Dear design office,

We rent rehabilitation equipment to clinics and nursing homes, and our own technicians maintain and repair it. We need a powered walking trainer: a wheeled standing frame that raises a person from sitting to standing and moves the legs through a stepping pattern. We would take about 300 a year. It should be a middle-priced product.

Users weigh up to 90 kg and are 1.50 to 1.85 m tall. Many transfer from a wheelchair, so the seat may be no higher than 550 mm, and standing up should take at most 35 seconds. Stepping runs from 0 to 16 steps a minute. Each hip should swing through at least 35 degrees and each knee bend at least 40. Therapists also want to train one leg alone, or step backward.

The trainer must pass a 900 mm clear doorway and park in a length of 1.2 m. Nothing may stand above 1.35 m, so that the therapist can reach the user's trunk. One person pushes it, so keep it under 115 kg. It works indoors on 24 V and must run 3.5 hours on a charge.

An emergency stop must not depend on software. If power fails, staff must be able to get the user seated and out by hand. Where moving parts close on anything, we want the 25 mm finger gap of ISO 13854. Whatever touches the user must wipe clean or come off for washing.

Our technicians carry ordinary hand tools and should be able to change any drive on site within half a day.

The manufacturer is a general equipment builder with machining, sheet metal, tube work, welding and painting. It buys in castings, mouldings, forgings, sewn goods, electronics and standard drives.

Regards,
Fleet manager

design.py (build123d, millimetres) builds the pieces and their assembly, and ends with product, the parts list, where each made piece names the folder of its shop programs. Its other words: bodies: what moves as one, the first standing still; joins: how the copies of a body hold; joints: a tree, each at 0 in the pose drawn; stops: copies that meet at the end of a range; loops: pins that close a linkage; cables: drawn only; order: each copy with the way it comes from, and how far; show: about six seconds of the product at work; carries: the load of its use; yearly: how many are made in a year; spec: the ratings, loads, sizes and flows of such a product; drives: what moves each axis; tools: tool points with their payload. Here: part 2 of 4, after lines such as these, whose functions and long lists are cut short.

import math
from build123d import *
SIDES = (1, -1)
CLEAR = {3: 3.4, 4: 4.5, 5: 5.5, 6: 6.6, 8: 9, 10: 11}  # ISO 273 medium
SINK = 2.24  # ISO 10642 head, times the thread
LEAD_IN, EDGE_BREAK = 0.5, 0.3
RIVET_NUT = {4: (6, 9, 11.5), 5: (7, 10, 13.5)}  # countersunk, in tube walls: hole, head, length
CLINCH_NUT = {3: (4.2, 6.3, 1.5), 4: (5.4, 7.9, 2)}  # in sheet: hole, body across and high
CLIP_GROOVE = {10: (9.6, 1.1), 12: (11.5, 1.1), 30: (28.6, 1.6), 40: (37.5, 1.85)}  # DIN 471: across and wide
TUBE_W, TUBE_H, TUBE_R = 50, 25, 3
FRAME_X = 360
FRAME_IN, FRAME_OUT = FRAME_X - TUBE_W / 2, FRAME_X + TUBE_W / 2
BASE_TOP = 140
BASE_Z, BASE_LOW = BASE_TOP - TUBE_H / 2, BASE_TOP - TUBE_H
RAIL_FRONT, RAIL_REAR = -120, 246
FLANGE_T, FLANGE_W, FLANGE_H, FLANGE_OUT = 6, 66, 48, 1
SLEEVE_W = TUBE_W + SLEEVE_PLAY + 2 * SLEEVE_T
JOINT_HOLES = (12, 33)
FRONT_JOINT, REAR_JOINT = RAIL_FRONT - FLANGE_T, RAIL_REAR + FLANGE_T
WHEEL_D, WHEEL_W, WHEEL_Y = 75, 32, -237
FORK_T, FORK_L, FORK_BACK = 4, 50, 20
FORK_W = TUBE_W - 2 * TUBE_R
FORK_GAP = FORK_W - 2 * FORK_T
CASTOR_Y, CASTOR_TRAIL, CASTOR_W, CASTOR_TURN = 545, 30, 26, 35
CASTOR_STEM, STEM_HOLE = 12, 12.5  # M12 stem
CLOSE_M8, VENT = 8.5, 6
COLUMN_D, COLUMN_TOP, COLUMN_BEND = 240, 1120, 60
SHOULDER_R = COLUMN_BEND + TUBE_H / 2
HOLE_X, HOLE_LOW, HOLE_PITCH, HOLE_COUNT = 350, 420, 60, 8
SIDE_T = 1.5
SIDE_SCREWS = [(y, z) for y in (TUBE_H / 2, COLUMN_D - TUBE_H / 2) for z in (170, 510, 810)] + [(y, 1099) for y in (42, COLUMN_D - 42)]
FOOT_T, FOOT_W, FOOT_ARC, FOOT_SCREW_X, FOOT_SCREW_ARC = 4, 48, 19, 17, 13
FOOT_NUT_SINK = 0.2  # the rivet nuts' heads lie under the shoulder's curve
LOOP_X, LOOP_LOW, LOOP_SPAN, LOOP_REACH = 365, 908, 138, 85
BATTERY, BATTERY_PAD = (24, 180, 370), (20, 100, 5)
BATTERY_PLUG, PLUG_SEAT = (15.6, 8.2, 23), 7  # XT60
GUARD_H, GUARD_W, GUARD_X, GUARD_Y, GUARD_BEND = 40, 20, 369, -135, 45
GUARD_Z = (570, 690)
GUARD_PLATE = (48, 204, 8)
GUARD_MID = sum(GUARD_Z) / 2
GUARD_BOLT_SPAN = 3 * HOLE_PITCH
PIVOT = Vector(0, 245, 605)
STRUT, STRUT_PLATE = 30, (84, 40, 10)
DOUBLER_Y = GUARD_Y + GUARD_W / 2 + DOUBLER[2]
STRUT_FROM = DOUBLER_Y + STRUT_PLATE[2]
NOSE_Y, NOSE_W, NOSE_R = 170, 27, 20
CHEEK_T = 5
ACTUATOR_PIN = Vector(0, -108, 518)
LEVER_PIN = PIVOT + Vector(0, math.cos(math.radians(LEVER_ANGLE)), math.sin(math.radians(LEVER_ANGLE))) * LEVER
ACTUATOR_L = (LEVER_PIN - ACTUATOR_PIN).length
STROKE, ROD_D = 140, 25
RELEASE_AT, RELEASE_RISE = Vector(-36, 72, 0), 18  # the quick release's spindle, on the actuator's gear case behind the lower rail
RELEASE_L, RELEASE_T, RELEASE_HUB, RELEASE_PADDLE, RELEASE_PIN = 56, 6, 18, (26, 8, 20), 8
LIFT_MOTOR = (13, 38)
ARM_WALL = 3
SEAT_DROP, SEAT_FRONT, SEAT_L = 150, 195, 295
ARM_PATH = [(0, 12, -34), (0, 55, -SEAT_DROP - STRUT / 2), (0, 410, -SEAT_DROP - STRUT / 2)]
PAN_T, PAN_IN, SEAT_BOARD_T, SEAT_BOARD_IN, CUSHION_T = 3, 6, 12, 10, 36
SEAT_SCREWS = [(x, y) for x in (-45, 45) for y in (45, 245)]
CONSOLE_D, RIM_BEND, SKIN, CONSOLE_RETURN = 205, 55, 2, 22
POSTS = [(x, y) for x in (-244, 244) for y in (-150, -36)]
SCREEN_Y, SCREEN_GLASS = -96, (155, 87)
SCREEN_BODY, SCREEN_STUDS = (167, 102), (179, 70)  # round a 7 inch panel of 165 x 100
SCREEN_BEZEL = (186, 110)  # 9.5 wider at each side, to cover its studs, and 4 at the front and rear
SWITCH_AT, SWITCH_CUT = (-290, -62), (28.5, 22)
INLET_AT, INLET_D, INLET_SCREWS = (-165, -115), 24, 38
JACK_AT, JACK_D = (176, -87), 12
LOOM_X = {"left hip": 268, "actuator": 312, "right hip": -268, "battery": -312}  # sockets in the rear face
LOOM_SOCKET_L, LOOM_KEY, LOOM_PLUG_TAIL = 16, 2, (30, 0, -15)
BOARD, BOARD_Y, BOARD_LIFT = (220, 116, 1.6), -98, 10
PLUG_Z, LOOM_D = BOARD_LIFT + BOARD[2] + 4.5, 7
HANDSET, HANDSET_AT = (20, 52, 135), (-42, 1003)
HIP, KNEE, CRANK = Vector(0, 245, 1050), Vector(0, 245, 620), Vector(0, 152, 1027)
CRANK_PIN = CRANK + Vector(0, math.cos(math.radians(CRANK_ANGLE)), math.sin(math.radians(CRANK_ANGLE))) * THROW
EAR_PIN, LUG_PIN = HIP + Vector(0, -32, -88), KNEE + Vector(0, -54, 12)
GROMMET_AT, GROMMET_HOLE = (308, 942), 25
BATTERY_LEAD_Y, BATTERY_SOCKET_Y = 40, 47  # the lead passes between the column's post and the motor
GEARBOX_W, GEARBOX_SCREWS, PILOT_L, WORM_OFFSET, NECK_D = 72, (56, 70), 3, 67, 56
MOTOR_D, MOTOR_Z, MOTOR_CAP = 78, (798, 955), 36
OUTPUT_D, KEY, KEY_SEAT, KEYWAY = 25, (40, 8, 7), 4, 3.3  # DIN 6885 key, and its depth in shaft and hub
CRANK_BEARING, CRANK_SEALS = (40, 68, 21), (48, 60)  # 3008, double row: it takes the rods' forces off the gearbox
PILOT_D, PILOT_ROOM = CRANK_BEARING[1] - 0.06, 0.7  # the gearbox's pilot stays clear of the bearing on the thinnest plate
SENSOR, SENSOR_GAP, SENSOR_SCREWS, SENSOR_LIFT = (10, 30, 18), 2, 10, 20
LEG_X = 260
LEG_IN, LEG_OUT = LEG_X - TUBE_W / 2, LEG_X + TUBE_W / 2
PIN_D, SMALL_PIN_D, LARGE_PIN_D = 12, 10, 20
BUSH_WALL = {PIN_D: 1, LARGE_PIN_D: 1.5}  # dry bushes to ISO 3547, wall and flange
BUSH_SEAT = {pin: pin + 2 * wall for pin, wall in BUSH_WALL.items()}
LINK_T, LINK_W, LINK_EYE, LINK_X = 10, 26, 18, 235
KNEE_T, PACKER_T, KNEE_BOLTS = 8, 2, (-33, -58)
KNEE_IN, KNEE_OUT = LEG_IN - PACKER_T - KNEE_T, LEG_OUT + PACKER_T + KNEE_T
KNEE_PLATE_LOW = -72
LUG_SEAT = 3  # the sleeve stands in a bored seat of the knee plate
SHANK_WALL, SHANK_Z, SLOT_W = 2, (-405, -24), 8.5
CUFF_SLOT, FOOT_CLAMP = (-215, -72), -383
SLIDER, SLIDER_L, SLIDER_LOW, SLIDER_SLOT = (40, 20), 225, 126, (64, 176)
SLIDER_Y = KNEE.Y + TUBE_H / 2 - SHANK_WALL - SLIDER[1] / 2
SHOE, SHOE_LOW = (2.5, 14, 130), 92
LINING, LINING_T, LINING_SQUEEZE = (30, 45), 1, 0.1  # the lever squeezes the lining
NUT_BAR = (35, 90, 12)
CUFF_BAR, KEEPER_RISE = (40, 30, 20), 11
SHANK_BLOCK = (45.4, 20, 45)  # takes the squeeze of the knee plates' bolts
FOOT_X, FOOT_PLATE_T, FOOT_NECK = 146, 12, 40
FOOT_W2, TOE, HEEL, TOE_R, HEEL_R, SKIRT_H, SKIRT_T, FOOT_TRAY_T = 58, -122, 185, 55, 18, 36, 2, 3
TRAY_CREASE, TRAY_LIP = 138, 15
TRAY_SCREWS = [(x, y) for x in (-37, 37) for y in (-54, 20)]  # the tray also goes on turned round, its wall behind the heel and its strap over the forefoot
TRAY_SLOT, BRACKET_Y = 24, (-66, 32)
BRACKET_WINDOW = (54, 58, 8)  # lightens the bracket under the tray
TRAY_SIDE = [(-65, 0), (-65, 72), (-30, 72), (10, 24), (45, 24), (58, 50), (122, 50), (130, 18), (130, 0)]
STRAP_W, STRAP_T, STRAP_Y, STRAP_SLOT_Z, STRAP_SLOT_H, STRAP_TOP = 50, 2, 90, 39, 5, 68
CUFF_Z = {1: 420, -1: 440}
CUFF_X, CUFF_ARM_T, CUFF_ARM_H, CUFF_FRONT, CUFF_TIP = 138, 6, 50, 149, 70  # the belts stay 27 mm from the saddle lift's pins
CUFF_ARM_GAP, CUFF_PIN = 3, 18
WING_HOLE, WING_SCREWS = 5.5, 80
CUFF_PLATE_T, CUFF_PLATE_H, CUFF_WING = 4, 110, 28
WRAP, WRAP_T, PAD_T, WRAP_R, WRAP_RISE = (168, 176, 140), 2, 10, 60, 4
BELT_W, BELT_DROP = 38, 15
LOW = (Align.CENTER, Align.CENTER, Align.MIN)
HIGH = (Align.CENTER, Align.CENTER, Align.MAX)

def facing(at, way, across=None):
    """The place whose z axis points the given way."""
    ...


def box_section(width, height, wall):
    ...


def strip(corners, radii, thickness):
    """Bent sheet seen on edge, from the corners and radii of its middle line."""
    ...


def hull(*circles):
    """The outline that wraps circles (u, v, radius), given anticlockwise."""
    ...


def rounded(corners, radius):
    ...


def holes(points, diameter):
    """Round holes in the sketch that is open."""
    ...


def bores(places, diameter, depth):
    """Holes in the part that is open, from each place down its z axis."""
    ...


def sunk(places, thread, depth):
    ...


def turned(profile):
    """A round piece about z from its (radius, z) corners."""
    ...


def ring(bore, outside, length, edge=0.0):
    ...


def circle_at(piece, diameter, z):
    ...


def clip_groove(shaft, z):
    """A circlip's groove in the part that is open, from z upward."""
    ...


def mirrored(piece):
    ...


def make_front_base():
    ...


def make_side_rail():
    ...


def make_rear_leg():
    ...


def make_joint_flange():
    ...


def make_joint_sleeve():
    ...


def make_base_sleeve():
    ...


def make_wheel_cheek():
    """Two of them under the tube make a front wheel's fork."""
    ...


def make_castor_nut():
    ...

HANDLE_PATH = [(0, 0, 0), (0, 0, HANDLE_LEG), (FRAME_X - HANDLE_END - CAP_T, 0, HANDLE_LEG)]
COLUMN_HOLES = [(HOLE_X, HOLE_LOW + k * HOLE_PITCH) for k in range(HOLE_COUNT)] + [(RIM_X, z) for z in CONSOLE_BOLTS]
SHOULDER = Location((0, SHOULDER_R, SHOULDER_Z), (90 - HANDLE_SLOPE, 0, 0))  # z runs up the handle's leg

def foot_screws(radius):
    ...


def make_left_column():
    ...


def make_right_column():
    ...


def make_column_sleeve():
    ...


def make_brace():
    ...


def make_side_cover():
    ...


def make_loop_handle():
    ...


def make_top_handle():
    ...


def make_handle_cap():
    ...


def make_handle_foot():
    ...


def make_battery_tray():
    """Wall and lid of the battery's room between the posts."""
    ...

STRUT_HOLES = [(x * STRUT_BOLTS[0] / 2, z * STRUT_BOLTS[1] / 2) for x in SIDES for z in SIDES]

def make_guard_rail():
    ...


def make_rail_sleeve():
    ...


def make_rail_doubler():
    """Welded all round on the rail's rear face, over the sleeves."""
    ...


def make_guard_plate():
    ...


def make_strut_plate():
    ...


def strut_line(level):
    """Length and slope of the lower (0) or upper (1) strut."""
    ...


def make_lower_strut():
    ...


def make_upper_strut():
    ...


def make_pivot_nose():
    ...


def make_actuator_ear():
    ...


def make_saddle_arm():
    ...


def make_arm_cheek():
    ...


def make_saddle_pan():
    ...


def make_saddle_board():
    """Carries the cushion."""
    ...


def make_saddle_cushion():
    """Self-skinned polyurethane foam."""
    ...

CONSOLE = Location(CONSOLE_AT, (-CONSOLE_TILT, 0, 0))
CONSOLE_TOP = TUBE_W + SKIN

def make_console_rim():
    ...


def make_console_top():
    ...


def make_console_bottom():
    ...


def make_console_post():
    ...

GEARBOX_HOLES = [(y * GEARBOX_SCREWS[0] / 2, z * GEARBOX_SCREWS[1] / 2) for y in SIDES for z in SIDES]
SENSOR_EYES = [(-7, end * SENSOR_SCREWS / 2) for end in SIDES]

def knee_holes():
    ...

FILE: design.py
def make_left_knee_plate():
    """Welded to the shank; above the shank its face is milled back to clear the thigh."""
    lug = LUG_PIN - KNEE
    with BuildPart() as plate:
        with BuildSketch(Plane.YZ):
            add(hull((0, 0, 18), (-18, 18, 19), (lug.Y, lug.Z, LINK_EYE), (0, KNEE_PLATE_LOW + 14, 14)))
            knee_holes()
        extrude(amount=KNEE_T + PACKER_T)
        with Locations((KNEE_T, 0, SHANK_Z[1])):
            Box(PACKER_T, 4 * lug.length, 2 * lug.length, align=(Align.MIN, Align.CENTER, Align.MIN), mode=Mode.SUBTRACT)
        bores([facing((KNEE_T, lug.Y, lug.Z), (1, 0, 0))], LARGE_PIN_D, LUG_SEAT)
        chamfer(plate.edges(Select.LAST).filter_by(GeomType.CIRCLE).sort_by(Axis.X)[-1], EDGE_BREAK)
        sunk([facing((0, y, z), (-1, 0, 0)) for y, z in [(lug.Y, lug.Z), *[(0, low) for low in KNEE_BOLTS]]], 8, KNEE_T + PACKER_T)  # flush, as a raised cuff passes close by
    return plate.part


def make_right_knee_plate():
    return mirrored(make_left_knee_plate())


def make_outer_knee_plate():
    with BuildPart() as plate:
        with BuildSketch(Plane.YZ):
            add(hull((0, 8, 17), (0, KNEE_PLATE_LOW + 14, 14)))
            knee_holes()
        extrude(amount=KNEE_T / 2, both=True)
    return plate.part


def make_knee_packer():
    with BuildPart() as packer:
        with BuildSketch(Plane.YZ):
            with Locations((0, sum(KNEE_BOLTS) / 2)):
                RectangleRounded(TUBE_H - 2, 44, 8)
            holes([(0, z) for z in KNEE_BOLTS], CLEAR[8])
        extrude(amount=PACKER_T / 2, both=True)
    return packer.part


def slot_through(span, depth):
    with BuildSketch(Plane.XZ) as slot:
        with Locations((0, sum(span) / 2)):
            SlotOverall(span[1] - span[0], SLOT_W, rotation=90)
    extrude(slot.sketch, amount=depth, both=True, mode=Mode.SUBTRACT)


def make_shank():
    with BuildPart() as shank:
        with BuildSketch(Plane.XY.offset(SHANK_Z[0])):
            add(box_section(TUBE_W, TUBE_H, SHANK_WALL))
        extrude(amount=SHANK_Z[1] - SHANK_Z[0])
        slot_through(CUFF_SLOT, TUBE_H)
        bores([facing((TUBE_W / 2, 0, z), (1, 0, 0)) for z in KNEE_BOLTS], CLOSE_M8, TUBE_W)
        bores([facing((0, TUBE_H / 2, FOOT_CLAMP), (0, 1, 0))], SLOT_W, TUBE_H)
    return shank.part


def make_shank_block():
    with BuildPart() as block:
        with Locations((0, 0, SHANK_Z[1])):
            Box(*SHANK_BLOCK, align=HIGH)
        bores([facing((TUBE_W / 2, 0, z), (1, 0, 0)) for z in KNEE_BOLTS], CLOSE_M8, TUBE_W)
    return block.part


def make_foot_slider():
    with BuildPart() as slider:
        extrude(box_section(*SLIDER, SHANK_WALL), amount=SLIDER_L, dir=(0, 0, 1))
        slot_through(SLIDER_SLOT, TUBE_H)
    return slider.part


def make_slider_shoe():
    """A strip welded to each side of the slider, which guides it in the shank from its top to the shank's mouth."""
    with BuildPart() as shoe:
        with BuildSketch(Plane.YZ):
            RectangleRounded(*SHOE[1:], 4, align=(Align.CENTER, Align.MIN))
        extrude(amount=SHOE[0] / 2, both=True)
    return shoe.part


def make_clamp_nut_bar():
    """With the slider pushed home, its tail stands on the foot bracket and its thread meets the shank's hole."""
    with BuildPart() as bar:
        with Locations((0, LINING[1] / 2, 0)):
            Box(*NUT_BAR, align=(Align.CENTER, Align.MAX, Align.MIN))
        Hole(4)
    return bar.part


def make_cuff_nut_bar():
    """The head of a keeper screw rides in the shank's front slot, so the bar can't drop out or turn."""
    with BuildPart() as bar:
        with Locations((0, KEEPER_RISE / 2, 0)):
            Box(*CUFF_BAR, align=LOW)
        Hole(4)
        bores([(0, KEEPER_RISE, CUFF_BAR[2])], 4, CUFF_BAR[2])
    return bar.part


def make_clamp_lining():
    """Grips the slider, which carries the user's foot."""
    with BuildPart() as lining:
        with BuildSketch():
            RectangleRounded(*LINING, 2)
            Circle(CLEAR[8] / 2, mode=Mode.SUBTRACT)
        extrude(amount=LINING_T)
    return lining.part


def make_foot_bracket():
    """About the middle of the tray; x runs out to the slider."""
    end, neck, mid = LEG_X - FOOT_X + SLIDER[0] / 2, LEG_X - FOOT_X - SLIDER[0] / 2, SLIDER_Y - KNEE.Y
    front, rear = BRACKET_Y
    corners = [(-FOOT_W2, front), (neck - 10, front), (neck, mid - FOOT_NECK / 2), (end, mid - FOOT_NECK / 2), (end, mid + FOOT_NECK / 2), (neck, mid + FOOT_NECK / 2), (neck - 10, rear), (-FOOT_W2, rear)]
    with BuildPart() as bracket:
        with BuildSketch():
            add(rounded(corners, [6, 8, 5, 6, 6, 5, 8, 6]))
            holes(TRAY_SCREWS, 6)
            with Locations((0, (front + rear) / 2)):
                RectangleRounded(*BRACKET_WINDOW, mode=Mode.SUBTRACT)
        extrude(amount=FOOT_PLATE_T / 2, both=True)
    return bracket.part


def make_foot_tray():
    half, wall, high = FOOT_TRAY_T / 2, FOOT_W2 + 1.5 * FOOT_TRAY_T, max(z for _, z in TRAY_SIDE) + 1
    with BuildPart() as sides:
        with BuildSketch(Plane.XZ):
            add(strip([(-wall, high), (-wall, half), (wall, half), (wall, high)], [1.5 * FOOT_TRAY_T] * 2, FOOT_TRAY_T))
        extrude(amount=HEEL, both=True)
        with BuildSketch(Plane.YZ) as profile:
            Polygon(*TRAY_SIDE[::-1], align=None)
            fillet(profile.vertices().filter_by(lambda v: v.Y > 1), 6)
            with Locations((STRAP_Y, STRAP_SLOT_Z)):
                RectangleRounded(STRAP_W + 2, STRAP_SLOT_H, 1, mode=Mode.SUBTRACT)
        extrude(amount=2 * wall, both=True, mode=Mode.INTERSECT)
    with BuildPart() as tray:
        with BuildSketch(Plane.YZ):
            add(strip([(TOE, half), (TRAY_CREASE, half), (HEEL, half + (HEEL - TRAY_CREASE) * math.tan(math.radians(TRAY_LIP)))], [1.5 * FOOT_TRAY_T], FOOT_TRAY_T))
        extrude(amount=FOOT_W2, both=True)
        for end, radius in ((0, TOE_R), (-1, HEEL_R)):
            fillet(tray.edges().filter_by(lambda e: abs(e.length - FOOT_TRAY_T) < 0.01).group_by(Axis.Y)[end], radius)
        add(sides.part)
        with BuildSketch():
            with Locations(*TRAY_SCREWS):
                SlotOverall(TRAY_SLOT, CLEAR[6])
        extrude(amount=FOOT_TRAY_T, mode=Mode.SUBTRACT)
    return tray.part


def make_tray_skirt():
    """The wall that stands on the tray's round end."""
    half = SKIRT_T / 2
    side, toe, end = FOOT_W2 - half, TOE + half, TOE + TOE_R + 5
    with BuildPart() as skirt:
        with BuildSketch():
            add(strip([(side, end), (side, toe), (-side, toe), (-side, end)], [TOE_R - half] * 2, SKIRT_T))
        extrude(amount=SKIRT_H, dir=(0, 0, 1))
    return skirt.part


CUFF_ARM_SIDE = LEG_IN - CUFF_ARM_GAP - CUFF_ARM_T / 2


def make_cuff_arm():
    """About the shank's middle line."""
    half = CUFF_ARM_T / 2
    rear, side, front, tip = TUBE_H / 2 + half, CUFF_ARM_SIDE - LEG_X, CUFF_FRONT - half - KNEE.Y, CUFF_TIP - LEG_X
    with BuildPart() as arm:
        with BuildSketch():
            add(strip([(TUBE_W / 2, rear), (side, rear), (side, front), (tip - 5, front)], [1.5 * CUFF_ARM_T] * 2, CUFF_ARM_T))
        extrude(amount=CUFF_ARM_H / 2, both=True)
        with BuildSketch(Plane.XZ):
            with Locations((tip, 0)):
                RectangleRounded(TUBE_W / 2 - tip, CUFF_ARM_H, 5, align=(Align.MIN, Align.CENTER))
            holes([(0, 0)], SLOT_W)
            holes([(CUFF_X - LEG_X + x, 0) for x in (0, CUFF_PIN)], 6.4)
        extrude(amount=KNEE.Y, both=True, mode=Mode.INTERSECT)
    return arm.part


def wing_corner(reach):
    """Corner and end of the middle line of one wing of the cuff plate."""
    turn, radius = math.radians(CUFF_WING), WRAP_R + CUFF_PLATE_T / 2
    tangent = radius * math.tan(turn / 2)
    corner = WRAP[0] / 2 - WRAP_R + tangent
    return (corner, CUFF_PLATE_T / 2), (corner + (tangent + reach) * math.cos(turn), CUFF_PLATE_T / 2 + (tangent + reach) * math.sin(turn))


def wing_screws(depth):
    """The four screws of the wrap, so far inside its outer face; z points away from the calf."""
    return [Pos(side * (WRAP[0] / 2 - WRAP_R), WRAP_R, end * WING_SCREWS / 2) * Rot(0, 0, side * CUFF_WING / 2) * facing((0, depth - WRAP_R, 0), (0, -1, 0)) for side in SIDES for end in SIDES]


def make_cuff_plate():
    (x0, y0), (x1, y1) = wing_corner(1)
    with BuildPart() as plate:
        with BuildSketch():
            add(strip([(-x1, y1), (-x0, y0), (x0, y0), (x1, y1)], [WRAP_R + CUFF_PLATE_T / 2] * 2, CUFF_PLATE_T))
        extrude(amount=CUFF_PLATE_H / 2, both=True)
        fillet(plate.edges().filter_by(GeomType.LINE).filter_by(lambda e: abs(e.length - CUFF_PLATE_T) < 0.01 and abs(e.center().X) > x1 - 0.1), 8)
        bores([facing((x, 0, 0), (0, -1, 0)) for x in (0, CUFF_PIN)], 6, CUFF_PLATE_T)
        bores([Pos(0, CUFF_PLATE_T, 0) * place for place in wing_screws(-2 * CUFF_PLATE_T)], WING_HOLE, 3 * CUFF_PLATE_T)
    return plate.part


def calf_layer(depth, thickness):
    """A layer of the wrap that begins so far under its outside; open at the back."""
    inset = depth + thickness / 2
    side, rear = WRAP[0] / 2 - inset, WRAP[1] - inset
    with BuildPart() as layer:
        with BuildSketch():
            add(strip([(1, rear), (side, rear), (side, inset), (-side, inset), (-side, rear), (-1, rear)], [WRAP_R - inset] * 4, thickness))
        extrude(amount=WRAP[2] / 2, both=True)
        fillet(layer.edges().filter_by(Axis.Y).filter_by(lambda e: abs(e.center().X) < 1.5 and e.center().Y > WRAP[1] / 2), 15)
    return layer.part


def make_calf_wrap():
    """Stiff webbing, screwed to the plate; it comes off with its pad and belts to be washed."""
    with BuildPart() as wrap:
        add(calf_layer(0, WRAP_T))
        bores([Pos(0, 0, -WRAP_RISE) * place for place in wing_screws(-WRAP_T)], WING_HOLE, 3 * WRAP_T)
    return wrap.part


def make_calf_pad():
    return calf_layer(WRAP_T, PAD_T)


# ---------------------------------------------------------------- standard parts

PITCH = {3: 0.5, 4: 0.7, 5: 0.8, 6: 1, 8: 1.25, 10: 1.5, 12: 1.75, 16: 2}
BUTTON_HEAD = {3: (5.7, 1.65, 2), 4: (7.6, 2.2, 2.5), 5: (9.5, 2.75, 3), 6: (10.5, 3.3, 4), 8: (14, 4.4, 5)}  # ISO 7380: across, high, key
NUT = {3: (5.5, 2.4, 2.4), 8: (13, 6.8, 9.2), 10: (16, 8.4, 11.4), 16: (24, 14.8, 19.6)}  # across flats, hexagon, in all
WASHER = {6: (6.4, 12, 1.6), 8: (8.4, 16, 1.6), 10: (10.5, 20, 2), 16: (17, 30, 3)}  # ISO 7089
SHOULDER_SCREW = {10: (8, 13, 16, 7, 5), 12: (10, 16, 18, 8, 6)}  # ISO 7379: thread, its length, head across, high, key
CAP_HEAD = {3: (5.5, 2.5), 4: (7, 3), 6: (10, 5)}  # ISO 4762: across, key
CIRCLIP = {10: (1, 3.3, 1.8, 2.4, 1.5), 12: (1, 3.3, 1.8, 3.3, 1.7), 30: (1.5, 5, 3.5, 4.2, 2), 40: (1.75, 6, 4.4, 5.6, 2.5)}  # DIN 471: thick, lug, back, gap, eye
MIDDLE_PIN, KNEE_PIN = STRUT + 2 * CHEEK_T, KNEE_OUT - KNEE_IN
PIN_GRIP, PIN_TAIL = MIDDLE_PIN + 1.5, 3.5  # head to groove: the welded and coated fork may be 0.9 over its size
TEE_NUT = (15, 1, 5.3, 5)  # flange across and thick, barrel across and long
LEVER_STUD, KNOB_THREAD, LARGE_WASHER = 30, 10, (9, 28, 3)  # ISO 7094


def socket(z, key, depth):
    with BuildSketch(Plane.XY.offset(z)) as hexagon:
        RegularPolygon(key / 2, 6, major_radius=False)
    extrude(hexagon.sketch, amount=-depth, mode=Mode.SUBTRACT)


def make_button_screw(thread, length):
    across, high, key = BUTTON_HEAD[thread]
    r, head, tip = thread / 2, across / 2, min(0.12 * thread, 0.6)
    with BuildPart() as screw:
        add(turned([(0, -length), (r - tip, -length), (r, tip - length), (r, 0), (head, 0), (head, 0.15 * high), (0.9 * head, 0.4 * high), (0.68 * head, 0.76 * high), (0.43 * head, high), (0, high)]))
        socket(high, key, 0.6 * high)
    return screw.part


def make_cap_screw(thread, length):
    across, key = CAP_HEAD[thread]
    r, head, tip = thread / 2, across / 2, min(0.12 * thread, 0.6)
    with BuildPart() as screw:
        add(turned([(0, -length), (r - tip, -length), (r, tip - length), (r, 0), (head, 0), (head, 0.9 * thread), (0.9 * head, thread), (0, thread)]))
        socket(thread, key, 0.55 * thread)
    return screw.part


def make_sunk_screw(thread, length):
    r, head = thread / 2, SINK * thread / 2
    with BuildPart() as screw:
        add(turned([(0, -length), (0.8 * r, -length), (r, 0.2 * r - length), (r, r - head), (head, 0), (0, 0)]))
        socket(0, BUTTON_HEAD[thread][2], 0.44 * thread)
    return screw.part


def make_nut(thread):
    flats, hexagon, high = NUT[thread]
    with BuildPart() as nut:
        with BuildSketch():
            RegularPolygon(flats / 2, 6, major_radius=False)
        extrude(amount=hexagon)
        if high > hexagon:
            with Locations((0, 0, hexagon)):
                Cone(0.47 * flats, 0.4 * flats, high - hexagon, align=LOW)
        Hole(thread / 2)
    return nut.part


def make_washer(thread):
    return ring(*WASHER[thread])


def make_shoulder_screw(diameter, length):
    thread, tail, across, high, key = SHOULDER_SCREW[diameter]
    r, neck, pin, head, top = thread / 2, 0.39 * thread, diameter / 2, across / 2, length + high
    with BuildPart() as screw:
        add(turned([(0, -tail), (r - 0.8, -tail), (r, 0.8 - tail), (r, -2), (neck, -2), (neck, 0), (pin - 0.3, 0), (pin, 0.3), (pin, length), (head, length), (head, top - 0.7), (head - 0.7, top), (0, top)]))
        socket(top, key, 0.6 * high)
    return screw.part


def make_headed_pin(diameter):
    """A flat head and a circlip keep it out of the cuffs' way; the head lies on z = 0."""
    groove = PIN_GRIP + CLIP_GROOVE[diameter][1]
    with BuildPart() as pin:
        Cylinder(diameter / 2 + 3, 3, align=LOW)
        Cylinder(diameter / 2, PIN_GRIP + PIN_TAIL, align=HIGH)
        chamfer(circle_at(pin, diameter + 6, 3) + circle_at(pin, diameter, -PIN_GRIP - PIN_TAIL), 2 * LEAD_IN)
        clip_groove(diameter, -groove)
    return pin.part


def bush_flange(shaft):
    return shaft + 4 * BUSH_WALL[shaft] + 4


def make_bush(shaft, length):
    """Flanged dry bush; the flange lies on z = 0."""
    wall, bore, outside, flange = BUSH_WALL[shaft], shaft / 2 + 0.02, BUSH_SEAT[shaft] / 2, bush_flange(shaft) / 2
    return turned([(bore, wall - length), (outside - 0.2, wall - length), (outside, wall + 0.6 - length), (outside, 0), (flange, 0), (flange, wall), (bore + wall - 0.5, wall), (bore, 0.5)])


def make_inner_ring(bearing, seals):
    return ring(bearing[0], seals[0], bearing[2], 2 * LEAD_IN)


def make_outer_ring(bearing, seals):
    with BuildPart() as outer:
        add(ring(seals[0] + 0.2, *bearing[1:], 2 * LEAD_IN))
        bores([(0, 0, bearing[2]), (0, 0, 0.3)], seals[1], 0.3)  # the seals lie back from the faces
    return outer.part


def make_shaft_circlip(shaft):
    inner, (thick, lug, back, gap, eye) = CLIP_GROOVE[shaft][0] / 2, CIRCLIP[shaft]
    across = gap / 2 + eye
    with BuildPart() as clip:
        with BuildSketch() as flat:
            with Locations((0, 0.2 * back)):
                Circle(inner + 0.8 * back)
            with Locations((-across, -0.6 * inner), (across, -0.6 * inner)):
                Rectangle(2 * eye, inner + lug, align=(Align.CENTER, Align.MAX))
            Circle(inner + lug, mode=Mode.INTERSECT)
            Circle(inner, mode=Mode.SUBTRACT)
            Rectangle(gap, inner + 2 * lug, align=(Align.CENTER, Align.MAX), mode=Mode.SUBTRACT)
            fillet(flat.vertices(), 0.15 * back)
            holes([(side * across, -math.sqrt((inner + lug - eye) ** 2 - across**2)) for side in SIDES], eye)
        extrude(amount=thick)
    return clip.part


def make_key():
    with BuildPart() as key:
        Box(*KEY, align=LOW)
    return key.part


def make_tee_nut():
    """The flange bears on z = 0."""
    flange, thick, barrel, length = TEE_NUT
    return turned([(2, -thick), (flange / 2, -thick), (flange / 2, 0), (barrel / 2, 0), (barrel / 2, length), (2, length)])  # without the teeth that bite into the webbing


def make_rivet_nut(thread):
    """The head's top lies on z = 0."""
    hole, head, length = RIVET_NUT[thread]
    r, neck, body = thread / 2, thread / 2 + 0.3, hole / 2
    return turned([(r, -length), (body - 0.4, -length), (body, 0.4 - length), (body, body - head / 2), (head / 2, 0), (neck, 0), (neck, 1.5 * thread - length), (r, 1.5 * thread - length)])  # without the collar that folds up behind the wall


def make_clinch_nut(thread):
    hole, across, high = CLINCH_NUT[thread]
    return turned([(thread / 2, -0.9), (hole / 2, -0.9), (hole / 2, 0), (across / 2, 0), (across / 2, high), (thread / 2, high)])


def make_clinch_stud(length):
    return turned([(0, 0), (3, 0), (3, length - 0.6), (2.4, length), (0, length)])


def make_cable_clamp():
    """Self-adhesive foot, post and tie; the cable runs along x."""
    with BuildPart() as clamp:
        with BuildSketch():
            RectangleRounded(19, 19, 2)
        extrude(amount=3)
        Box(8, 6, PLUG_Z - LOOM_D / 2, align=LOW)
        with Locations(facing((0, 0, PLUG_Z), (1, 0, 0))):
            Cylinder(LOOM_D / 2 + 1.2, 4.8)
            Hole(LOOM_D / 2, 10)
    return clamp.part


def make_sensor_spacer():
    return ring(3.2, 6, SENSOR_LIFT)


def make_standoff():
    with BuildPart() as standoff:
        with BuildSketch():
            RegularPolygon(2.75, 6, major_radius=False)
            Circle(1.5, mode=Mode.SUBTRACT)
        extrude(amount=BOARD_LIFT)
    return standoff.part


def make_wood_insert():
    return turned([(3, -10), (4.5, -10), (6, -8.5), (6, 0), (3, 0)])


def make_battery_pad():
    with BuildPart() as pad:
        Box(*BATTERY_PAD, align=LOW)
    return pad.part

def make_grommet():
    with BuildPart() as grommet:
        with Locations((0, 0, 1), (0, 0, -SKIN - 1)):
            Cylinder(GROMMET_HOLE / 2 + 3, 2)
        fillet(grommet.edges(), 0.8)
        Cylinder(GROMMET_HOLE / 2, SKIN, align=HIGH)
        Hole(GROMMET_HOLE / 2 - 3)
        fillet(grommet.edges().filter_by(GeomType.CIRCLE).filter_by(lambda e: e.radius < GROMMET_HOLE / 2 - 2), 0.4)
        Box(GROMMET_HOLE, 0.5, GROMMET_HOLE, align=(Align.MIN, Align.CENTER, Align.CENTER), mode=Mode.SUBTRACT)  # slit, to go over leads that have their plugs on
    return grommet.part


def make_arm_plug():
    with BuildPart() as plug:
        with BuildSketch():
            RectangleRounded(STRUT, STRUT, TUBE_R)
        extrude(amount=3)
        with BuildSketch():
            RectangleRounded(STRUT - 2 * ARM_WALL, STRUT - 2 * ARM_WALL, 1)
        extrude(amount=-12)
    return plug.part


def make_clamp_lever():
    with BuildPart() as lever:
        for x, z, wide, high in ((0, 18, 11, 9), (19, 22, 10, 8), (41, 31, 12, 8), (63, 35, 12.5, 7)):
            with BuildSketch(Plane.YZ.offset(x)):
                with Locations((0, z)):
                    Ellipse(wide / 2, high / 2)
        loft()
        add(turned([(0, -LEVER_STUD), (3.2, -LEVER_STUD), (4, 0.8 - LEVER_STUD), (4, 0), (6.5, 0), (6.5, 6), (9.25, 6), (8.2, 25), (7, 26), (4.5, 26), (4.5, 24), (0, 24)]))
    return lever.part


def make_wing_knob():
    with BuildPart() as knob:
        Cone(7, 6, 14, align=LOW)
        with BuildSketch(Plane.XY.offset(6)):
            add(hull((-15, 0, 3), (0, -1, 5.5), (15, 0, 3), (0, 1, 5.5)))
        extrude(amount=11)
        Cylinder(3, KNOB_THREAD, align=LOW, mode=Mode.SUBTRACT)
    return knob.part


def make_calf_belt():
    side, rear = (WRAP[0] + STRAP_T) / 2, WRAP[1] + STRAP_T / 2
    with BuildPart() as belt:
        with BuildSketch():
            add(strip([(side, WRAP_R + 5), (side, rear), (14, rear)], [WRAP_R + STRAP_T / 2], STRAP_T))
        extrude(amount=BELT_W / 2, both=True)
    return belt.part


def make_foot_strap():
    """Runs across the tray, through both slots, and closes on itself over the instep."""
    out, sag, lap = FOOT_W2 + 2 * FOOT_TRAY_T + 3, 14, STRAP_TOP + STRAP_T + 0.3
    sill = STRAP_SLOT_Z - (STRAP_SLOT_H - STRAP_T) / 2
    corners = [(20, STRAP_TOP), (-36, STRAP_TOP), (-out, sill + 18), (-out, sill), (-52, sill), (-32, sag), (32, sag), (52, sill), (out, sill), (out, sill + 19), (42, lap), (-12, lap)]
    with BuildPart() as strap:
        with BuildSketch(Plane.XZ):
            add(strip(corners, [50, 10, 4, 8, 30, 30, 8, 4, 12, 30], STRAP_T))
            with Locations((0, (STRAP_TOP + lap) / 2)):
                Rectangle(20, STRAP_T)  # hook and loop
        extrude(amount=STRAP_W / 2, both=True)
    return strap.part


def make_buckle():
    with BuildPart() as buckle:
        with BuildSketch():
            RectangleRounded(66, 46, 8)
            with GridLocations(52, 0, 2, 1):
                Rectangle(4, BELT_W + 1, mode=Mode.SUBTRACT)
        extrude(amount=5)
        with BuildSketch(Plane.XY.offset(5)):
            add(hull((-12, 0, 8), (6, -13, 7), (6, 13, 7)))
            with GridLocations(0, 38, 1, 2):
                SlotOverall(14, 5)  # release tabs
        extrude(amount=4)
        with Locations((0, 0, 9)):
            with PolarLocations(11, 4):
                Cone(2, 1.2, 0.8, align=LOW)  # rivet heads
    return buckle.part


def make_strap_ring():
    with BuildPart() as loop:
        with BuildSketch(Plane.YZ):
            RectangleRounded(STRAP_W + 6, 2 * STRAP_T + 5.3, 3)
            Rectangle(STRAP_W + 1, 2 * STRAP_T + 0.3, mode=Mode.SUBTRACT)
        extrude(amount=1.5, both=True)
    return loop.part


# ---------------------------------------------------------------- bought units


def tyre(width):
    with BuildPart() as tread:
        Cylinder(WHEEL_D / 2, width)
        fillet(tread.edges().filter_by(GeomType.CIRCLE), width / 4)
        Hole(WHEEL_D / 2 - 10)
    return tread.part


def make_wheel_tread():
    return tyre(WHEEL_W)


def make_wheel_centre():
    rim, hub, web = WHEEL_D / 2 - 10, FORK_GAP / 2 - 0.5, WHEEL_W / 2 - 4
    half = [(6.1, hub), (11, hub), (12, web), (rim - 3, web), (rim - 2, WHEEL_W / 2), (rim, WHEEL_W / 2)]
    return turned([(r, -z) for r, z in half] + half[::-1])


def make_wheel_sleeve():
    with BuildPart() as sleeve:
        Cylinder(6, FORK_GAP)
        Hole(4.1)
    return sleeve.part


CASTOR_AXLE = WHEEL_D / 2 - BASE_LOW


def make_castor_head():
    return turned([(0, -24), (9, -24), (9, -21), (6, -21), (6, -6), (20, -6), (20, -2), (18, 0), (CASTOR_STEM / 2, 0), (CASTOR_STEM / 2, TUBE_H - 1), (CASTOR_STEM / 2 - 1, TUBE_H), (0, TUBE_H)])


def make_castor_hood():
    with BuildPart() as hood:
        with BuildSketch(Plane.XZ):
            add(hull((CASTOR_TRAIL, CASTOR_AXLE, 24), (36, -30, 12), (0, -30, 19)))
        extrude(amount=CASTOR_W / 2 + 7, both=True)
        fillet(hood.faces().filter_by(Axis.Y).edges(), 4)
        with Locations((0, 0, -6.2)):
            Cylinder(23, 26, align=HIGH)
        with Locations(facing((CASTOR_TRAIL, 0, CASTOR_AXLE), (0, 1, 0))):
            Cylinder(WHEEL_D / 2 + 3, CASTOR_W + 3, mode=Mode.SUBTRACT)
            Cylinder(4, CASTOR_W + 4)
        bores([(0, 0, 0)], 12.2, 21)
        bores([(0, 0, -20.8)], 18.4, 3.6)
    return hood.part


def make_castor_pedal():
    with BuildPart() as pedal:
        with BuildSketch(Plane.XZ):
            add(strip([(44, -28), (62, -28), (80, -40)], [12], 6))
        extrude(amount=15, both=True)
        add(make_castor_hood(), mode=Mode.SUBTRACT)
    return pedal.part


def make_castor_wheel():
    with BuildPart() as wheel:
        add(tyre(CASTOR_W))
        Cylinder(WHEEL_D / 2 - 10, CASTOR_W + 2)
        Hole(4.1)
    return wheel.part


JUNCTION = (12, -WORM_OFFSET - MOTOR_D / 2, MOTOR_Z[1] - CRANK.Z + 8)  # where the leads enter the gearbox, from below


def make_left_gearbox():
    """Worm stage and spur output stage; x = 0 is the mounting face."""
    middle, front = GEARBOX_W / 2, -WORM_OFFSET - NECK_D / 2
    with BuildPart() as box:
        with BuildSketch(Plane.YZ):
            add(rounded([(front, -52), (45, -52), (45, 45), (front, 45)], [6, 14, 14, 14]))
        extrude(amount=GEARBOX_W)
        with Locations((middle, -WORM_OFFSET, MOTOR_Z[1] - CRANK.Z)):
            Cylinder(NECK_D / 2 - 1, 30, align=LOW)
        with Locations((JUNCTION[0] + 4, JUNCTION[1] + 4, JUNCTION[2])):
            Box(28, 28, 22, align=LOW)
        with Locations(facing((0, 0, 0), (-1, 0, 0))):
            Cylinder(PILOT_D / 2, PILOT_L - PILOT_ROOM, align=LOW)
        for diameter, depth in ((CRANK_SEALS[1], 8), (OUTPUT_D + 5.1, 48)):
            bores([facing((-PILOT_L, 0, 0), (-1, 0, 0))], diameter, depth)
        bores([facing((40, 0, 0), (-1, 0, 0))], 2 * OUTPUT_D + 1, 5)  # room of the output wheel
        bores([facing((0, y, z), (-1, 0, 0)) for y, z in GEARBOX_HOLES], 6, 14)
    return box.part


def make_right_gearbox():
    return mirrored(make_left_gearbox())


def make_hip_motor():
    with BuildPart() as can:
        Cylinder(MOTOR_D / 2, MOTOR_Z[1] - MOTOR_Z[0] - MOTOR_CAP, align=LOW)
        chamfer(can.edges().filter_by(GeomType.CIRCLE), 1)
    return can.part


def make_motor_cap():
    with BuildPart() as cap:
        Cylinder(MOTOR_D / 2, MOTOR_CAP, align=LOW)
        chamfer(cap.edges().sort_by(Axis.Z)[-1], 1.5)
        fillet(cap.edges().sort_by(Axis.Z)[0], 4)
        with Locations(*[facing((end * (MOTOR_D / 2 + 2), 0, MOTOR_CAP / 2 + 2), (end, 0, 0)) for end in SIDES]):
            Cylinder(10, 5, align=HIGH)  # brush holders, each with a sunk, slotted cap
            Cylinder(7.5, 1, align=HIGH, mode=Mode.SUBTRACT)
            Box(11, 1.6, 2.5, align=HIGH, mode=Mode.SUBTRACT)
        with BuildSketch():
            RegularPolygon(2.5, 6, major_radius=False)  # a hexagon key in the shaft's end winds the leg home without power
        extrude(amount=8, mode=Mode.SUBTRACT)
    return cap.part


OUTPUT_END, OUTPUT_SHOULDER = 39, -4
KEY_AT = (OUTPUT_END + OUTPUT_SHOULDER) / 2


def make_output_shaft():
    r = OUTPUT_D / 2
    with BuildPart() as shaft:
        add(turned([(0, -44.8), (OUTPUT_D, -44.8), (OUTPUT_D, -40.2), (r + 2.5, -40.2), (r + 2.5, OUTPUT_SHOULDER), (r - 0.01, OUTPUT_SHOULDER), (r - 0.01, OUTPUT_END - 0.5), (r - 0.5, OUTPUT_END), (0, OUTPUT_END)]))
        with BuildSketch(Plane.YZ.offset(KEY_SEAT - r)):
            with Locations((0, KEY_AT)):
                Rectangle(KEY[1], KEY[0])
        extrude(amount=-KEY[2], mode=Mode.SUBTRACT)
    return shaft.part


def make_home_sensor():
    with BuildPart() as sensor:
        with BuildSketch(Plane.YZ):
            RectangleRounded(*SENSOR[1:], 2)
            holes(SENSOR_EYES, 3.3)
        extrude(amount=SENSOR[0] / 2, both=True)
    return sensor.part


GLAND_WAY = Vector(1, -1).normalized()
ACTUATOR_GLAND = Vector(*LIFT_MOTOR, -22) + GLAND_WAY * 33


def make_actuator_housing():
    """About the front pin, the rod along y; worm, wheel, screw, brake spring and limit switches lie inside."""
    with BuildPart() as housing:
        with BuildSketch(Plane.YZ):
            SlotCenterPoint((25, 0), (50, 0), 26)
            Circle(SMALL_PIN_D / 2 + 0.1, mode=Mode.SUBTRACT)
        extrude(amount=STRUT / 2 - 0.5, both=True)
        Box(3, 30, 30, mode=Mode.SUBTRACT)  # the clevis is slit
        with Locations(facing((0, 44, 0), (0, 1, 0))):
            Cylinder(26, 56, align=LOW)
            Cylinder(19, ACTUATOR_L - 76, align=LOW)
        with Locations((*LIFT_MOTOR, -34)):
            Cylinder(33, 20, align=LOW)
            with Locations((0, 10, 20)):
                Cone(22, 12, 34, align=LOW)
        with Locations(facing(RELEASE_AT + (0.2, 0, 0), (1, 0, 0))):
            Cylinder(RELEASE_HUB / 2, RELEASE_HUB, align=LOW)
        bores([facing((0, ACTUATOR_L, 0), (0, 1, 0))], ROD_D + 0.3, ACTUATOR_L - 56)
        bores([facing(RELEASE_AT, (-1, 0, 0))], RELEASE_PIN + 0.1, 2 * RELEASE_PIN + 0.2)
    return housing.part


def make_release_lever():
    """Held down, it uncouples the screw from the worm, and the user's weight lowers the saddle against the brake spring; let go, it springs back and locks."""
    length, thick, width = RELEASE_PADDLE
    with BuildPart() as lever:
        extrude(hull((0, 0, RELEASE_HUB / 2), (RELEASE_L, 0, RELEASE_T / 2)), amount=RELEASE_T, dir=(0, 0, 1))
        with BuildSketch():
            with Locations((RELEASE_L, 0)):
                SlotOverall(length, thick)
        extrude(amount=width)
        fillet(lever.faces().sort_by(Axis.Z)[-1].edges(), 2)
        Cylinder(RELEASE_PIN / 2, 2 * RELEASE_PIN, align=HIGH)
    return lever.part


def make_actuator_motor():
    with BuildPart() as motor:
        with Locations((*LIFT_MOTOR, -34)):
            Cylinder(33, 80, align=HIGH)
            fillet(motor.edges().sort_by(Axis.Z)[0], 6)
            Cylinder(12, 94, align=HIGH)
            fillet(motor.edges().sort_by(Axis.Z)[0], 3)
            fillet(circle_at(motor, 24, -114), 4)
    return motor.part


def make_actuator_rod():
    with BuildPart() as rod:
        with Locations(facing((0, ACTUATOR_L + 13, 0), (0, 1, 0))):
            Cylinder(ROD_D / 2, ACTUATOR_L + 13 - 56, align=HIGH)
        with Locations(facing((0, ACTUATOR_L, 0), (1, 0, 0))):
            Cylinder(9, STRUT - 1)
            Hole(SMALL_PIN_D / 2 + 0.1, STRUT)
    return rod.part


def make_battery():
    with BuildPart() as battery:
        Box(*BATTERY, align=LOW)
        fillet(battery.edges().filter_by(Axis.Y), 3)
        with Locations((0, BATTERY_SOCKET_Y - COLUMN_D / 2, BATTERY[2])):
            Box(*BATTERY_PLUG[:2], PLUG_SEAT, align=HIGH, mode=Mode.SUBTRACT)
    return battery.part


def make_battery_plug():
    with BuildPart() as plug:
        Box(*BATTERY_PLUG, align=LOW)
    return plug.part


def make_screen_case():
    with BuildPart() as case:
        with BuildSketch():
            RectangleRounded(*SCREEN_BEZEL, 3)
        extrude(amount=3)
        Box(*SCREEN_BODY, 13, align=HIGH)
        with GridLocations(*SCREEN_STUDS, 2, 2):
            Cylinder(1.5, 7, align=HIGH)
        with Locations((0, 0, 3)):
            Box(*SCREEN_GLASS, 1.5, align=HIGH, mode=Mode.SUBTRACT)
    return case.part


def make_screen_glass():
    with BuildPart() as glass:
        with Locations((0, 0, 3)):
            Box(*SCREEN_GLASS, 1.5, align=HIGH)
    return glass.part


def make_stop_body():
    with BuildPart() as body:
        add(turned([(0, -9.5), (8, -9.5), (8, 0), (10, 0), (10, 5), (6.7, 5), (6.7, 0), (0, 0)]))
        with Locations((0, 0, -9.5)):
            Cylinder(7.4, 18.5, align=HIGH)
        with Locations((0, 0, -28)):
            with GridLocations(8, 0, 2, 1):
                Box(2.8, 0.5, 6, align=HIGH)
    return body.part


def make_stop_head():
    with BuildPart() as head:
        with Locations((0, 0, 9.5)):
            Cylinder(15, 11, align=LOW)
        fillet(head.edges().sort_by(Axis.Z)[-1], 3)
        with Locations((0, 0, 9.5)):
            Cylinder(15, 6, align=LOW, mode=Mode.SUBTRACT)
            Cone(11, 13, 6, align=LOW)  # the skirt under the mushroom's rim
        with Locations((0, 0, 4)):
            Cylinder(6.55, 8, align=LOW)
    return head.part


def make_panel_nut(thread):
    with BuildPart() as nut:
        with BuildSketch():
            RegularPolygon(thread / 2 + 2, 6, major_radius=False)
            Circle(thread / 2, mode=Mode.SUBTRACT)
        extrude(amount=4)
    return nut.part


def make_switch_housing():
    length, width = SWITCH_CUT
    with BuildPart() as housing:
        Box(length + 2.5, width + 3, 2.2, align=LOW)
        Box(length - 0.3, width - 0.3, 17, align=HIGH)
        with BuildSketch(Plane.XZ):  # snap wedges
            Polygon((length / 2 - 0.2, -0.8), (length / 2 - 0.2, -11), (length / 2 + 0.55, -3.4), align=None)
            mirror(about=Plane.YZ)
        extrude(amount=5, both=True)
        with Locations((0, 0, -5.6)):
            Box(length - 2.3, width - 1.7, 10, align=LOW, mode=Mode.SUBTRACT)
        with Locations(facing((0, 0, 1.1), (0, 1, 0))):
            Cylinder(0.65, width - 0.8, mode=Mode.SUBTRACT)
        with Locations((5, 0, -17)):
            with GridLocations(10, 11, 2, 2):
                Box(0.8, 6.3, 9, align=HIGH)
    return housing.part


def make_switch_rocker():
    reach = SWITCH_CUT[0] / 2 - 1.3
    with BuildPart() as rocker:
        with BuildSketch(Plane.XZ):
            with Locations((0, 1.1)):
                Circle(reach)
            Polygon((0, 2.5), (-reach, 2.5), (-reach, -2.7), (reach, 0.9), (reach, 6.2), align=None, mode=Mode.INTERSECT)
        extrude(amount=SWITCH_CUT[1] / 2 - 1, both=True)
        with Locations(facing((0, 0, 1.1), (0, 1, 0))):
            Cylinder(0.6, SWITCH_CUT[1] - 0.9)
    return rocker.part


def make_inlet():
    with BuildPart() as inlet:
        with BuildSketch():
            RectangleRounded(28, INLET_SCREWS + 10, 5)
            holes([(0, end * INLET_SCREWS / 2) for end in SIDES], CLEAR[3])
        extrude(amount=-2)
        Cylinder(INLET_D / 2, 24, align=LOW)
        Cylinder(INLET_D / 2, 16, align=HIGH)
        bores([facing((0, 0, -16), (0, 0, -1))], INLET_D - 4, 14)
        with Locations((0, 0, -2)):
            with PolarLocations(5, 3):
                Cylinder(1.5, 11, align=HIGH)
    return inlet.part


def make_inlet_cap():
    with BuildPart() as cap:
        with BuildSketch(Plane.XZ.offset(-INLET_D / 2)):
            add(hull((0, -42, 13), (0, -55, 4)))
            Polygon((-4, -6), (-4, -32), (4, -32), (4, -6), align=None)
        extrude(amount=-2)
        with Locations(facing((0, INLET_D / 2, -42), (0, -1, 0))):
            Cylinder(10, 7, align=LOW)
    return cap.part


def make_handset_socket():
    return turned([(4, -3), (9, -3), (9, 0), (JACK_D / 2, 0), (JACK_D / 2, 18), (0, 18), (0, 12), (4, 12)])


PLUG_TAIL = (30, 0, -22)


def make_handset_plug():
    with BuildPart() as plug:
        add(turned([(0, -30), (6, -30), (7.5, -28), (7.5, -3), (4, -3), (4, 11), (0, 11)]))
        with Locations(facing((0, 0, PLUG_TAIL[2]), (1, 0, 0))):
            Cone(5.5, 3.5, PLUG_TAIL[0], align=LOW)
    return plug.part


def make_loom_socket(shell):
    r, key = shell[0] / 2, shell[1]
    with BuildPart() as body:
        add(turned([(r - 2, -3), (r + 3, -3), (r + 3, 0), (r, 0), (r, LOOM_SOCKET_L), (0, LOOM_SOCKET_L), (0, 7), (r - 2, 7)]))
        with Locations(Rot(0, 0, key) * Pos(r - 2, 0, -3)):
            Box(LOOM_KEY + 0.2, LOOM_KEY + 0.2, 10, align=LOW, mode=Mode.SUBTRACT)
    return body.part


def make_loom_plug(shell):
    r, key = shell[0] / 2, shell[1]
    with BuildPart() as plug:
        add(turned([(0, -24), (r, -24), (r + 2, -22), (r + 2, -3), (r - 2, -3), (r - 2, 6), (0, 6)]))
        with Locations(Rot(0, 0, key) * Pos(r - 2, 0, -3)):
            Box(LOOM_KEY, LOOM_KEY, 9, align=LOW)
        with Locations(facing((0, 0, LOOM_PLUG_TAIL[2]), (1, 0, 0))):
            Cone(6.5, 4.5, LOOM_PLUG_TAIL[0], align=LOW)
    return plug.part


def make_handset():
    with BuildPart() as handset:
        Box(*HANDSET, align=(Align.MIN, Align.CENTER, Align.MIN))
        fillet(handset.edges().filter_by(Axis.X), 12)
        fillet(handset.faces().sort_by(Axis.X)[-1].edges(), 4)
        with BuildSketch(Plane.YZ.offset(HANDSET[0])):
            with Locations((0, 78)):
                with GridLocations(22, 22, 2, 4):
                    Circle(7)
        extrude(amount=1)
    return handset.part


# ---------------------------------------------------------------- places; the left side's copies come first

OUT, IN, FRONT, REAR, UP, DOWN = (1, 0, 0), (-1, 0, 0), (0, -1, 0), (0, 1, 0), (0, 0, 1), (0, 0, -1)


def hand(side, v):
    x, y, z = v
    return (side * x, y, z)


def both(*points):
    return [Location(hand(side, p)) for side in SIDES for p in points]


def pointing(way, *points, across=None):
    return [facing(hand(side, p), hand(side, way), across and hand(side, across)) for side in SIDES for p in points]


def on(axis, x):
    return (x, axis.Y, axis.Z)


def flipped(*points, turn=(0, 180, 0)):
    """The right side's copy is the left one turned over."""
    return [Location(hand(side, p), turn if side < 0 else (0, 0, 0)) for side in SIDES for p in points]


def cuff(side, x, y, z=0):
    return (side * x, y, CUFF_Z[side] + z)


def foot(side, x, y, z):
    return (side * FOOT_X + x, KNEE.Y + y, SLIDER_LOW + z)


def slanted(side, degrees):
    return (side * math.cos(math.radians(degrees)), 0, math.sin(math.radians(degrees)))


JOINT_BOLTS = [(FRONT_JOINT - y, BASE_Z) for y in JOINT_HOLES] + [(REAR_JOINT + y, BASE_Z) for y in JOINT_HOLES]
GUARD_BOLTS = [GUARD_MID + end * GUARD_BOLT_SPAN / 2 for end in SIDES]
CASTORS = [Location((side * FRAME_X, CASTOR_Y, BASE_LOW), (0, 0, 90 + side * CASTOR_TURN)) for side in SIDES]
CASTOR_WHEELS = [place * facing((CASTOR_TRAIL, 0, CASTOR_AXLE), REAR) for place in CASTORS]
WHEELS = pointing(OUT, (FRAME_X, WHEEL_Y, WHEEL_D / 2))
SHOULDERS = [Pos(side * FRAME_X, 0, 0) * SHOULDER for side in SIDES]
HANDLES = [place * Location((0, 0, SHOULDER_R + FOOT_T), (0, 0, 90 + side * 90)) for side, place in zip(SIDES, SHOULDERS)]
ACTUATOR_WAY = (LEVER_PIN - ACTUATOR_PIN).normalized()
ACTUATOR = Location(ACTUATOR_PIN, (math.degrees(math.asin(ACTUATOR_WAY.Z)), 0, 0))
RELEASE = ACTUATOR * facing(RELEASE_AT, IN, FRONT) * Rot(0, 0, RELEASE_RISE)
SEAT = PIVOT + Vector(0, SEAT_FRONT, -SEAT_DROP)
FORK_OUT = STRUT / 2 + CHEEK_T
CRANK_WAY = tuple(CRANK_PIN - CRANK)
SHANK_REAR = KNEE.Y + TUBE_H / 2
CLAMP_Z = KNEE.Z + FOOT_CLAMP
WRAP_Y = CUFF_FRONT + CUFF_PLATE_T
WRAPS = [Location(cuff(side, CUFF_X, WRAP_Y)) for side in SIDES]
LOOM_SOCKETS = {name: CONSOLE * facing((x, 0, CONSOLE_TOP / 2), FRONT, slanted(1, -60) if name == "battery" else DOWN) for name, x in LOOM_X.items()}
HIP_SOCKETS = [LOOM_SOCKETS["left hip"], LOOM_SOCKETS["right hip"]]
PANEL = CONSOLE * Pos(0, 0, CONSOLE_TOP)
UNDERSIDE = CONSOLE * Pos(0, 0, -SKIN)
OVER = Rot(180, 0, 0)
BOARD_AT = CONSOLE * Pos(0, BOARD_Y, BOARD_LIFT)
BATTERY_AT = (-FRAME_OUT + BATTERY[0] / 2, COLUMN_D / 2, BASE_TOP)
BATTERY_PADS = [Pos(0, 0, BATTERY[2])] + [facing((0, end * BATTERY[1] / 2, BATTERY[2] / 2), (0, end, 0), OUT) for end in SIDES] + [facing((BATTERY[0] / 2, 0, BATTERY[2] / 2), OUT, REAR)]
BATTERY_SOCKET = Vector(BATTERY_AT[0], BATTERY_SOCKET_Y, BASE_TOP + BATTERY[2] - PLUG_SEAT)
CLAMPED = [(side, p) for side in SIDES for p in ((side * LEG_X, SHANK_REAR, CLAMP_Z), cuff(side, LEG_X, SHANK_REAR + CUFF_ARM_T))]
LINING_Y = SHANK_REAR - 2 * SHANK_WALL + LINING_SQUEEZE
INLET_HOLES = [(INLET_AT[0], INLET_AT[1] + end * INLET_SCREWS / 2) for end in SIDES]


def copies(piece, places):
    return [place * piece for place in places]


if __name__ == "__main__":
    lock_nut, washer_8, washer_10 = make_nut(8), make_washer(8), make_washer(10)
    m3x6, m4x8, m4x12 = make_button_screw(3, 6), make_button_screw(4, 8), make_button_screw(4, 12)
    rivet_nut, clinch_nut, bush_12x12, large_bush = make_rivet_nut(4), make_clinch_nut(4), make_bush(PIN_D, 12), make_bush(LARGE_PIN_D, 11.5)
    assembly = Compound(children=[
        Location((0, FRONT_JOINT, BASE_Z)) * make_front_base(),  # Front base-1
        *copies(make_side_rail(), both((FRAME_X, RAIL_FRONT, BASE_Z))),  # Side rail
        *copies(make_rear_leg(), both((FRAME_X, REAR_JOINT, BASE_Z))),  # Rear leg
        *copies(make_joint_flange(), both(*[(FRAME_X + FLANGE_OUT, y, BASE_Z - 1) for y in (FRONT_JOINT + FLANGE_T / 2, REAR_JOINT - FLANGE_T / 2)])),  # Joint flange
        *copies(make_joint_sleeve(), [Location((side * FRAME_X, y, BASE_Z), (0, 0, turn)) for side in SIDES for y, turn in ((FRONT_JOINT, 180), (REAR_JOINT, 0))]),  # Joint sleeve
        *copies(make_base_sleeve(), [facing((side * FRAME_X + end * TUBE_W / 2, y, z), (-end, 0, 0)) for side in SIDES for end, (y, z) in zip((side, side, 1, 1), JOINT_BOLTS)]),  # Base sleeve
        *copies(make_button_screw(8, 70), pointing(OUT, *[(FRAME_X + SLEEVE_W / 2, y, z) for y, z in JOINT_BOLTS])),  # Joint bolt
        *copies(lock_nut, pointing(IN, *[(FRAME_X - SLEEVE_W / 2, y, z) for y, z in JOINT_BOLTS], across=UP)),  # Joint nut
        *copies(make_wheel_cheek(), both(*[(FRAME_X + end * (FORK_W - FORK_T) / 2, WHEEL_Y, BASE_LOW) for end in SIDES])),  # Wheel cheek
        *copies(make_wheel_tread(), WHEELS),  # Front wheel tread
        *copies(make_wheel_centre(), WHEELS),  # Front wheel centre
        *copies(make_wheel_sleeve(), WHEELS),  # Front wheel sleeve
        *copies(make_button_screw(8, 55), pointing(OUT, (FRAME_X + FORK_W / 2, WHEEL_Y, WHEEL_D / 2))),  # Axle bolt
        *copies(lock_nut, pointing(IN, (FRAME_X - FORK_W / 2, WHEEL_Y, WHEEL_D / 2))),  # Axle nut
        *copies(make_castor_nut(), both((FRAME_X, CASTOR_Y, BASE_LOW))),  # Castor nut
        *copies(make_castor_head(), CASTORS),  # Castor head
        *copies(make_castor_hood(), CASTORS),  # Castor hood
        *copies(make_castor_pedal(), CASTORS),  # Castor pedal
        *copies(make_castor_wheel(), CASTOR_WHEELS),  # Castor wheel
        Location((FRAME_X, 0, 0)) * make_left_column(),  # Left column-1
        Location((-FRAME_X, 0, 0)) * make_right_column(),  # Right column-1
        *copies(make_column_sleeve(), pointing(REAR, *[(x, 0, z) for x, z in COLUMN_HOLES])),  # Column sleeve
        *copies(make_brace(), both((FRAME_X, 0, BASE_TOP))),  # Brace
        *copies(make_side_cover(), [Location((FRAME_OUT, 0, 0)), Location((-FRAME_OUT - SIDE_T, 0, 0))]),  # Side cover
        *copies(rivet_nut, pointing(OUT, *[(FRAME_OUT, y, z) for y, z in SIDE_SCREWS])),  # Side rivet nut
        *copies(m4x12, pointing(OUT, *[(FRAME_OUT + SIDE_T, y, z) for y, z in SIDE_SCREWS])),  # Side cover screw
        *copies(make_loop_handle(), both((LOOP_X, COLUMN_D, LOOP_LOW))),  # Loop handle
        *copies(make_handle_foot(), SHOULDERS),  # Handle foot
        *copies(make_top_handle(), HANDLES),  # Top handle
        *copies(make_handle_cap(), [place * facing(HANDLE_PATH[-1], OUT) for place in HANDLES]),  # Handle cap
        *copies(make_rivet_nut(5), [place * screw for place in SHOULDERS for screw in foot_screws(SHOULDER_R - FOOT_NUT_SINK)]),  # Handle rivet nut
        *copies(make_button_screw(5, 16), [place * screw for place in SHOULDERS for screw in foot_screws(SHOULDER_R + FOOT_T)]),  # Handle screw, thread lock
        Location((BATTERY_AT[0] + BATTERY[0] / 2 + BATTERY_PAD[2], *BATTERY_AT[1:])) * make_battery_tray(),  # Battery tray-1
        Location(BATTERY_AT) * make_battery(),  # Battery-1
        *copies(make_battery_pad(), [Location(BATTERY_AT) * place for place in BATTERY_PADS]),  # Battery pad
        Location(BATTERY_SOCKET) * make_battery_plug(),  # Battery plug-1
        *copies(make_guard_rail(), [Location((0, 0, z)) for z in GUARD_Z]),  # Guard rail
        *copies(make_rail_sleeve(), [facing((x, GUARD_Y + GUARD_W / 2, level + z), FRONT) for level in GUARD_Z for x, z in STRUT_HOLES]),  # Rail sleeve
        *copies(make_rail_doubler(), [Location((0, DOUBLER_Y, z)) for z in GUARD_Z]),  # Rail doubler
        *copies(make_guard_plate(), flipped((FRAME_X, 0, GUARD_MID))),  # Guard plate
        *copies(make_button_screw(8, 45), pointing(FRONT, *[(HOLE_X, -GUARD_PLATE[2], z) for z in GUARD_BOLTS])),  # Guard bolt
        *copies(lock_nut, pointing(REAR, *[(HOLE_X, TUBE_H, z) for z in GUARD_BOLTS])),  # Guard nut
        *copies(make_strut_plate(), [Location((0, STRUT_FROM, z)) for z in GUARD_Z]),  # Strut plate
        *copies(make_button_screw(8, 50), [facing((x, GUARD_Y - GUARD_W / 2, level + z), FRONT) for level in GUARD_Z for x, z in STRUT_HOLES]),  # Strut bolt
        *copies(lock_nut, [facing((x, STRUT_FROM, level + z), REAR, OUT) for level in GUARD_Z for x, z in STRUT_HOLES]),  # Strut nut
        Location((0, STRUT_FROM, GUARD_Z[0]), (strut_line(0)[1], 0, 0)) * make_lower_strut(),  # Lower strut-1
        Location((0, STRUT_FROM, GUARD_Z[1]), (strut_line(1)[1], 0, 0)) * make_upper_strut(),  # Upper strut-1
        facing(on(PIVOT, -NOSE_W / 2), OUT, REAR) * make_pivot_nose(),  # Pivot nose-1
        *copies(bush_12x12, pointing(OUT, on(PIVOT, NOSE_W / 2))),  # Pivot bush
        *copies(make_actuator_ear(), both(on(ACTUATOR_PIN, FORK_OUT - CHEEK_T / 2))),  # Actuator ear
        ACTUATOR * make_actuator_housing(),  # Actuator housing-1
        ACTUATOR * make_actuator_motor(),  # Actuator motor-1
        ACTUATOR * make_actuator_rod(),  # Actuator rod-1
        RELEASE * make_release_lever(),  # Release lever-1
        facing(on(ACTUATOR_PIN, -FORK_OUT), OUT) * make_shoulder_screw(SMALL_PIN_D, MIDDLE_PIN),  # Actuator pin-1
        facing(on(ACTUATOR_PIN, -FORK_OUT), IN) * washer_8,  # Actuator washer-1
        facing(on(ACTUATOR_PIN, -FORK_OUT - WASHER[8][2]), IN) * lock_nut,  # Actuator nut-1
        facing(on(LEVER_PIN, FORK_OUT), OUT) * make_headed_pin(SMALL_PIN_D),  # Rod pin-1
        facing(on(LEVER_PIN, FORK_OUT - PIN_GRIP), IN) * make_shaft_circlip(SMALL_PIN_D),  # Rod circlip-1
        facing(on(PIVOT, FORK_OUT), OUT) * make_headed_pin(PIN_D),  # Pivot pin-1
        facing(on(PIVOT, FORK_OUT - PIN_GRIP), IN) * make_shaft_circlip(PIN_D),  # Pivot circlip-1
        Location(PIVOT) * make_saddle_arm(),  # Saddle arm-1
        facing(PIVOT + ARM_PATH[-1], REAR, OUT) * make_arm_plug(),  # Arm plug-1
        *copies(make_arm_cheek(), both(on(PIVOT, FORK_OUT - CHEEK_T / 2))),  # Arm cheek
        Location(SEAT) * make_saddle_pan(),  # Saddle pan-1
        Location(SEAT + (0, 0, PAN_T)) * make_saddle_board(),  # Saddle board-1
        Location(SEAT + (0, 0, PAN_T)) * make_saddle_cushion(),  # Saddle cushion-1
        *copies(make_wood_insert(), [facing(SEAT + (x, y, PAN_T), DOWN) for x, y in SEAT_SCREWS]),  # Saddle insert
        *copies(make_button_screw(6, 12), [facing(SEAT + (x, y, 0), DOWN) for x, y in SEAT_SCREWS]),  # Saddle screw
        CONSOLE * make_console_rim(),  # Console rim-1
        CONSOLE * make_console_top(),  # Console top-1
        CONSOLE * make_console_bottom(),  # Console bottom-1
        *copies(make_console_post(), [CONSOLE * Pos(x, y) for x, y in POSTS]),  # Console post
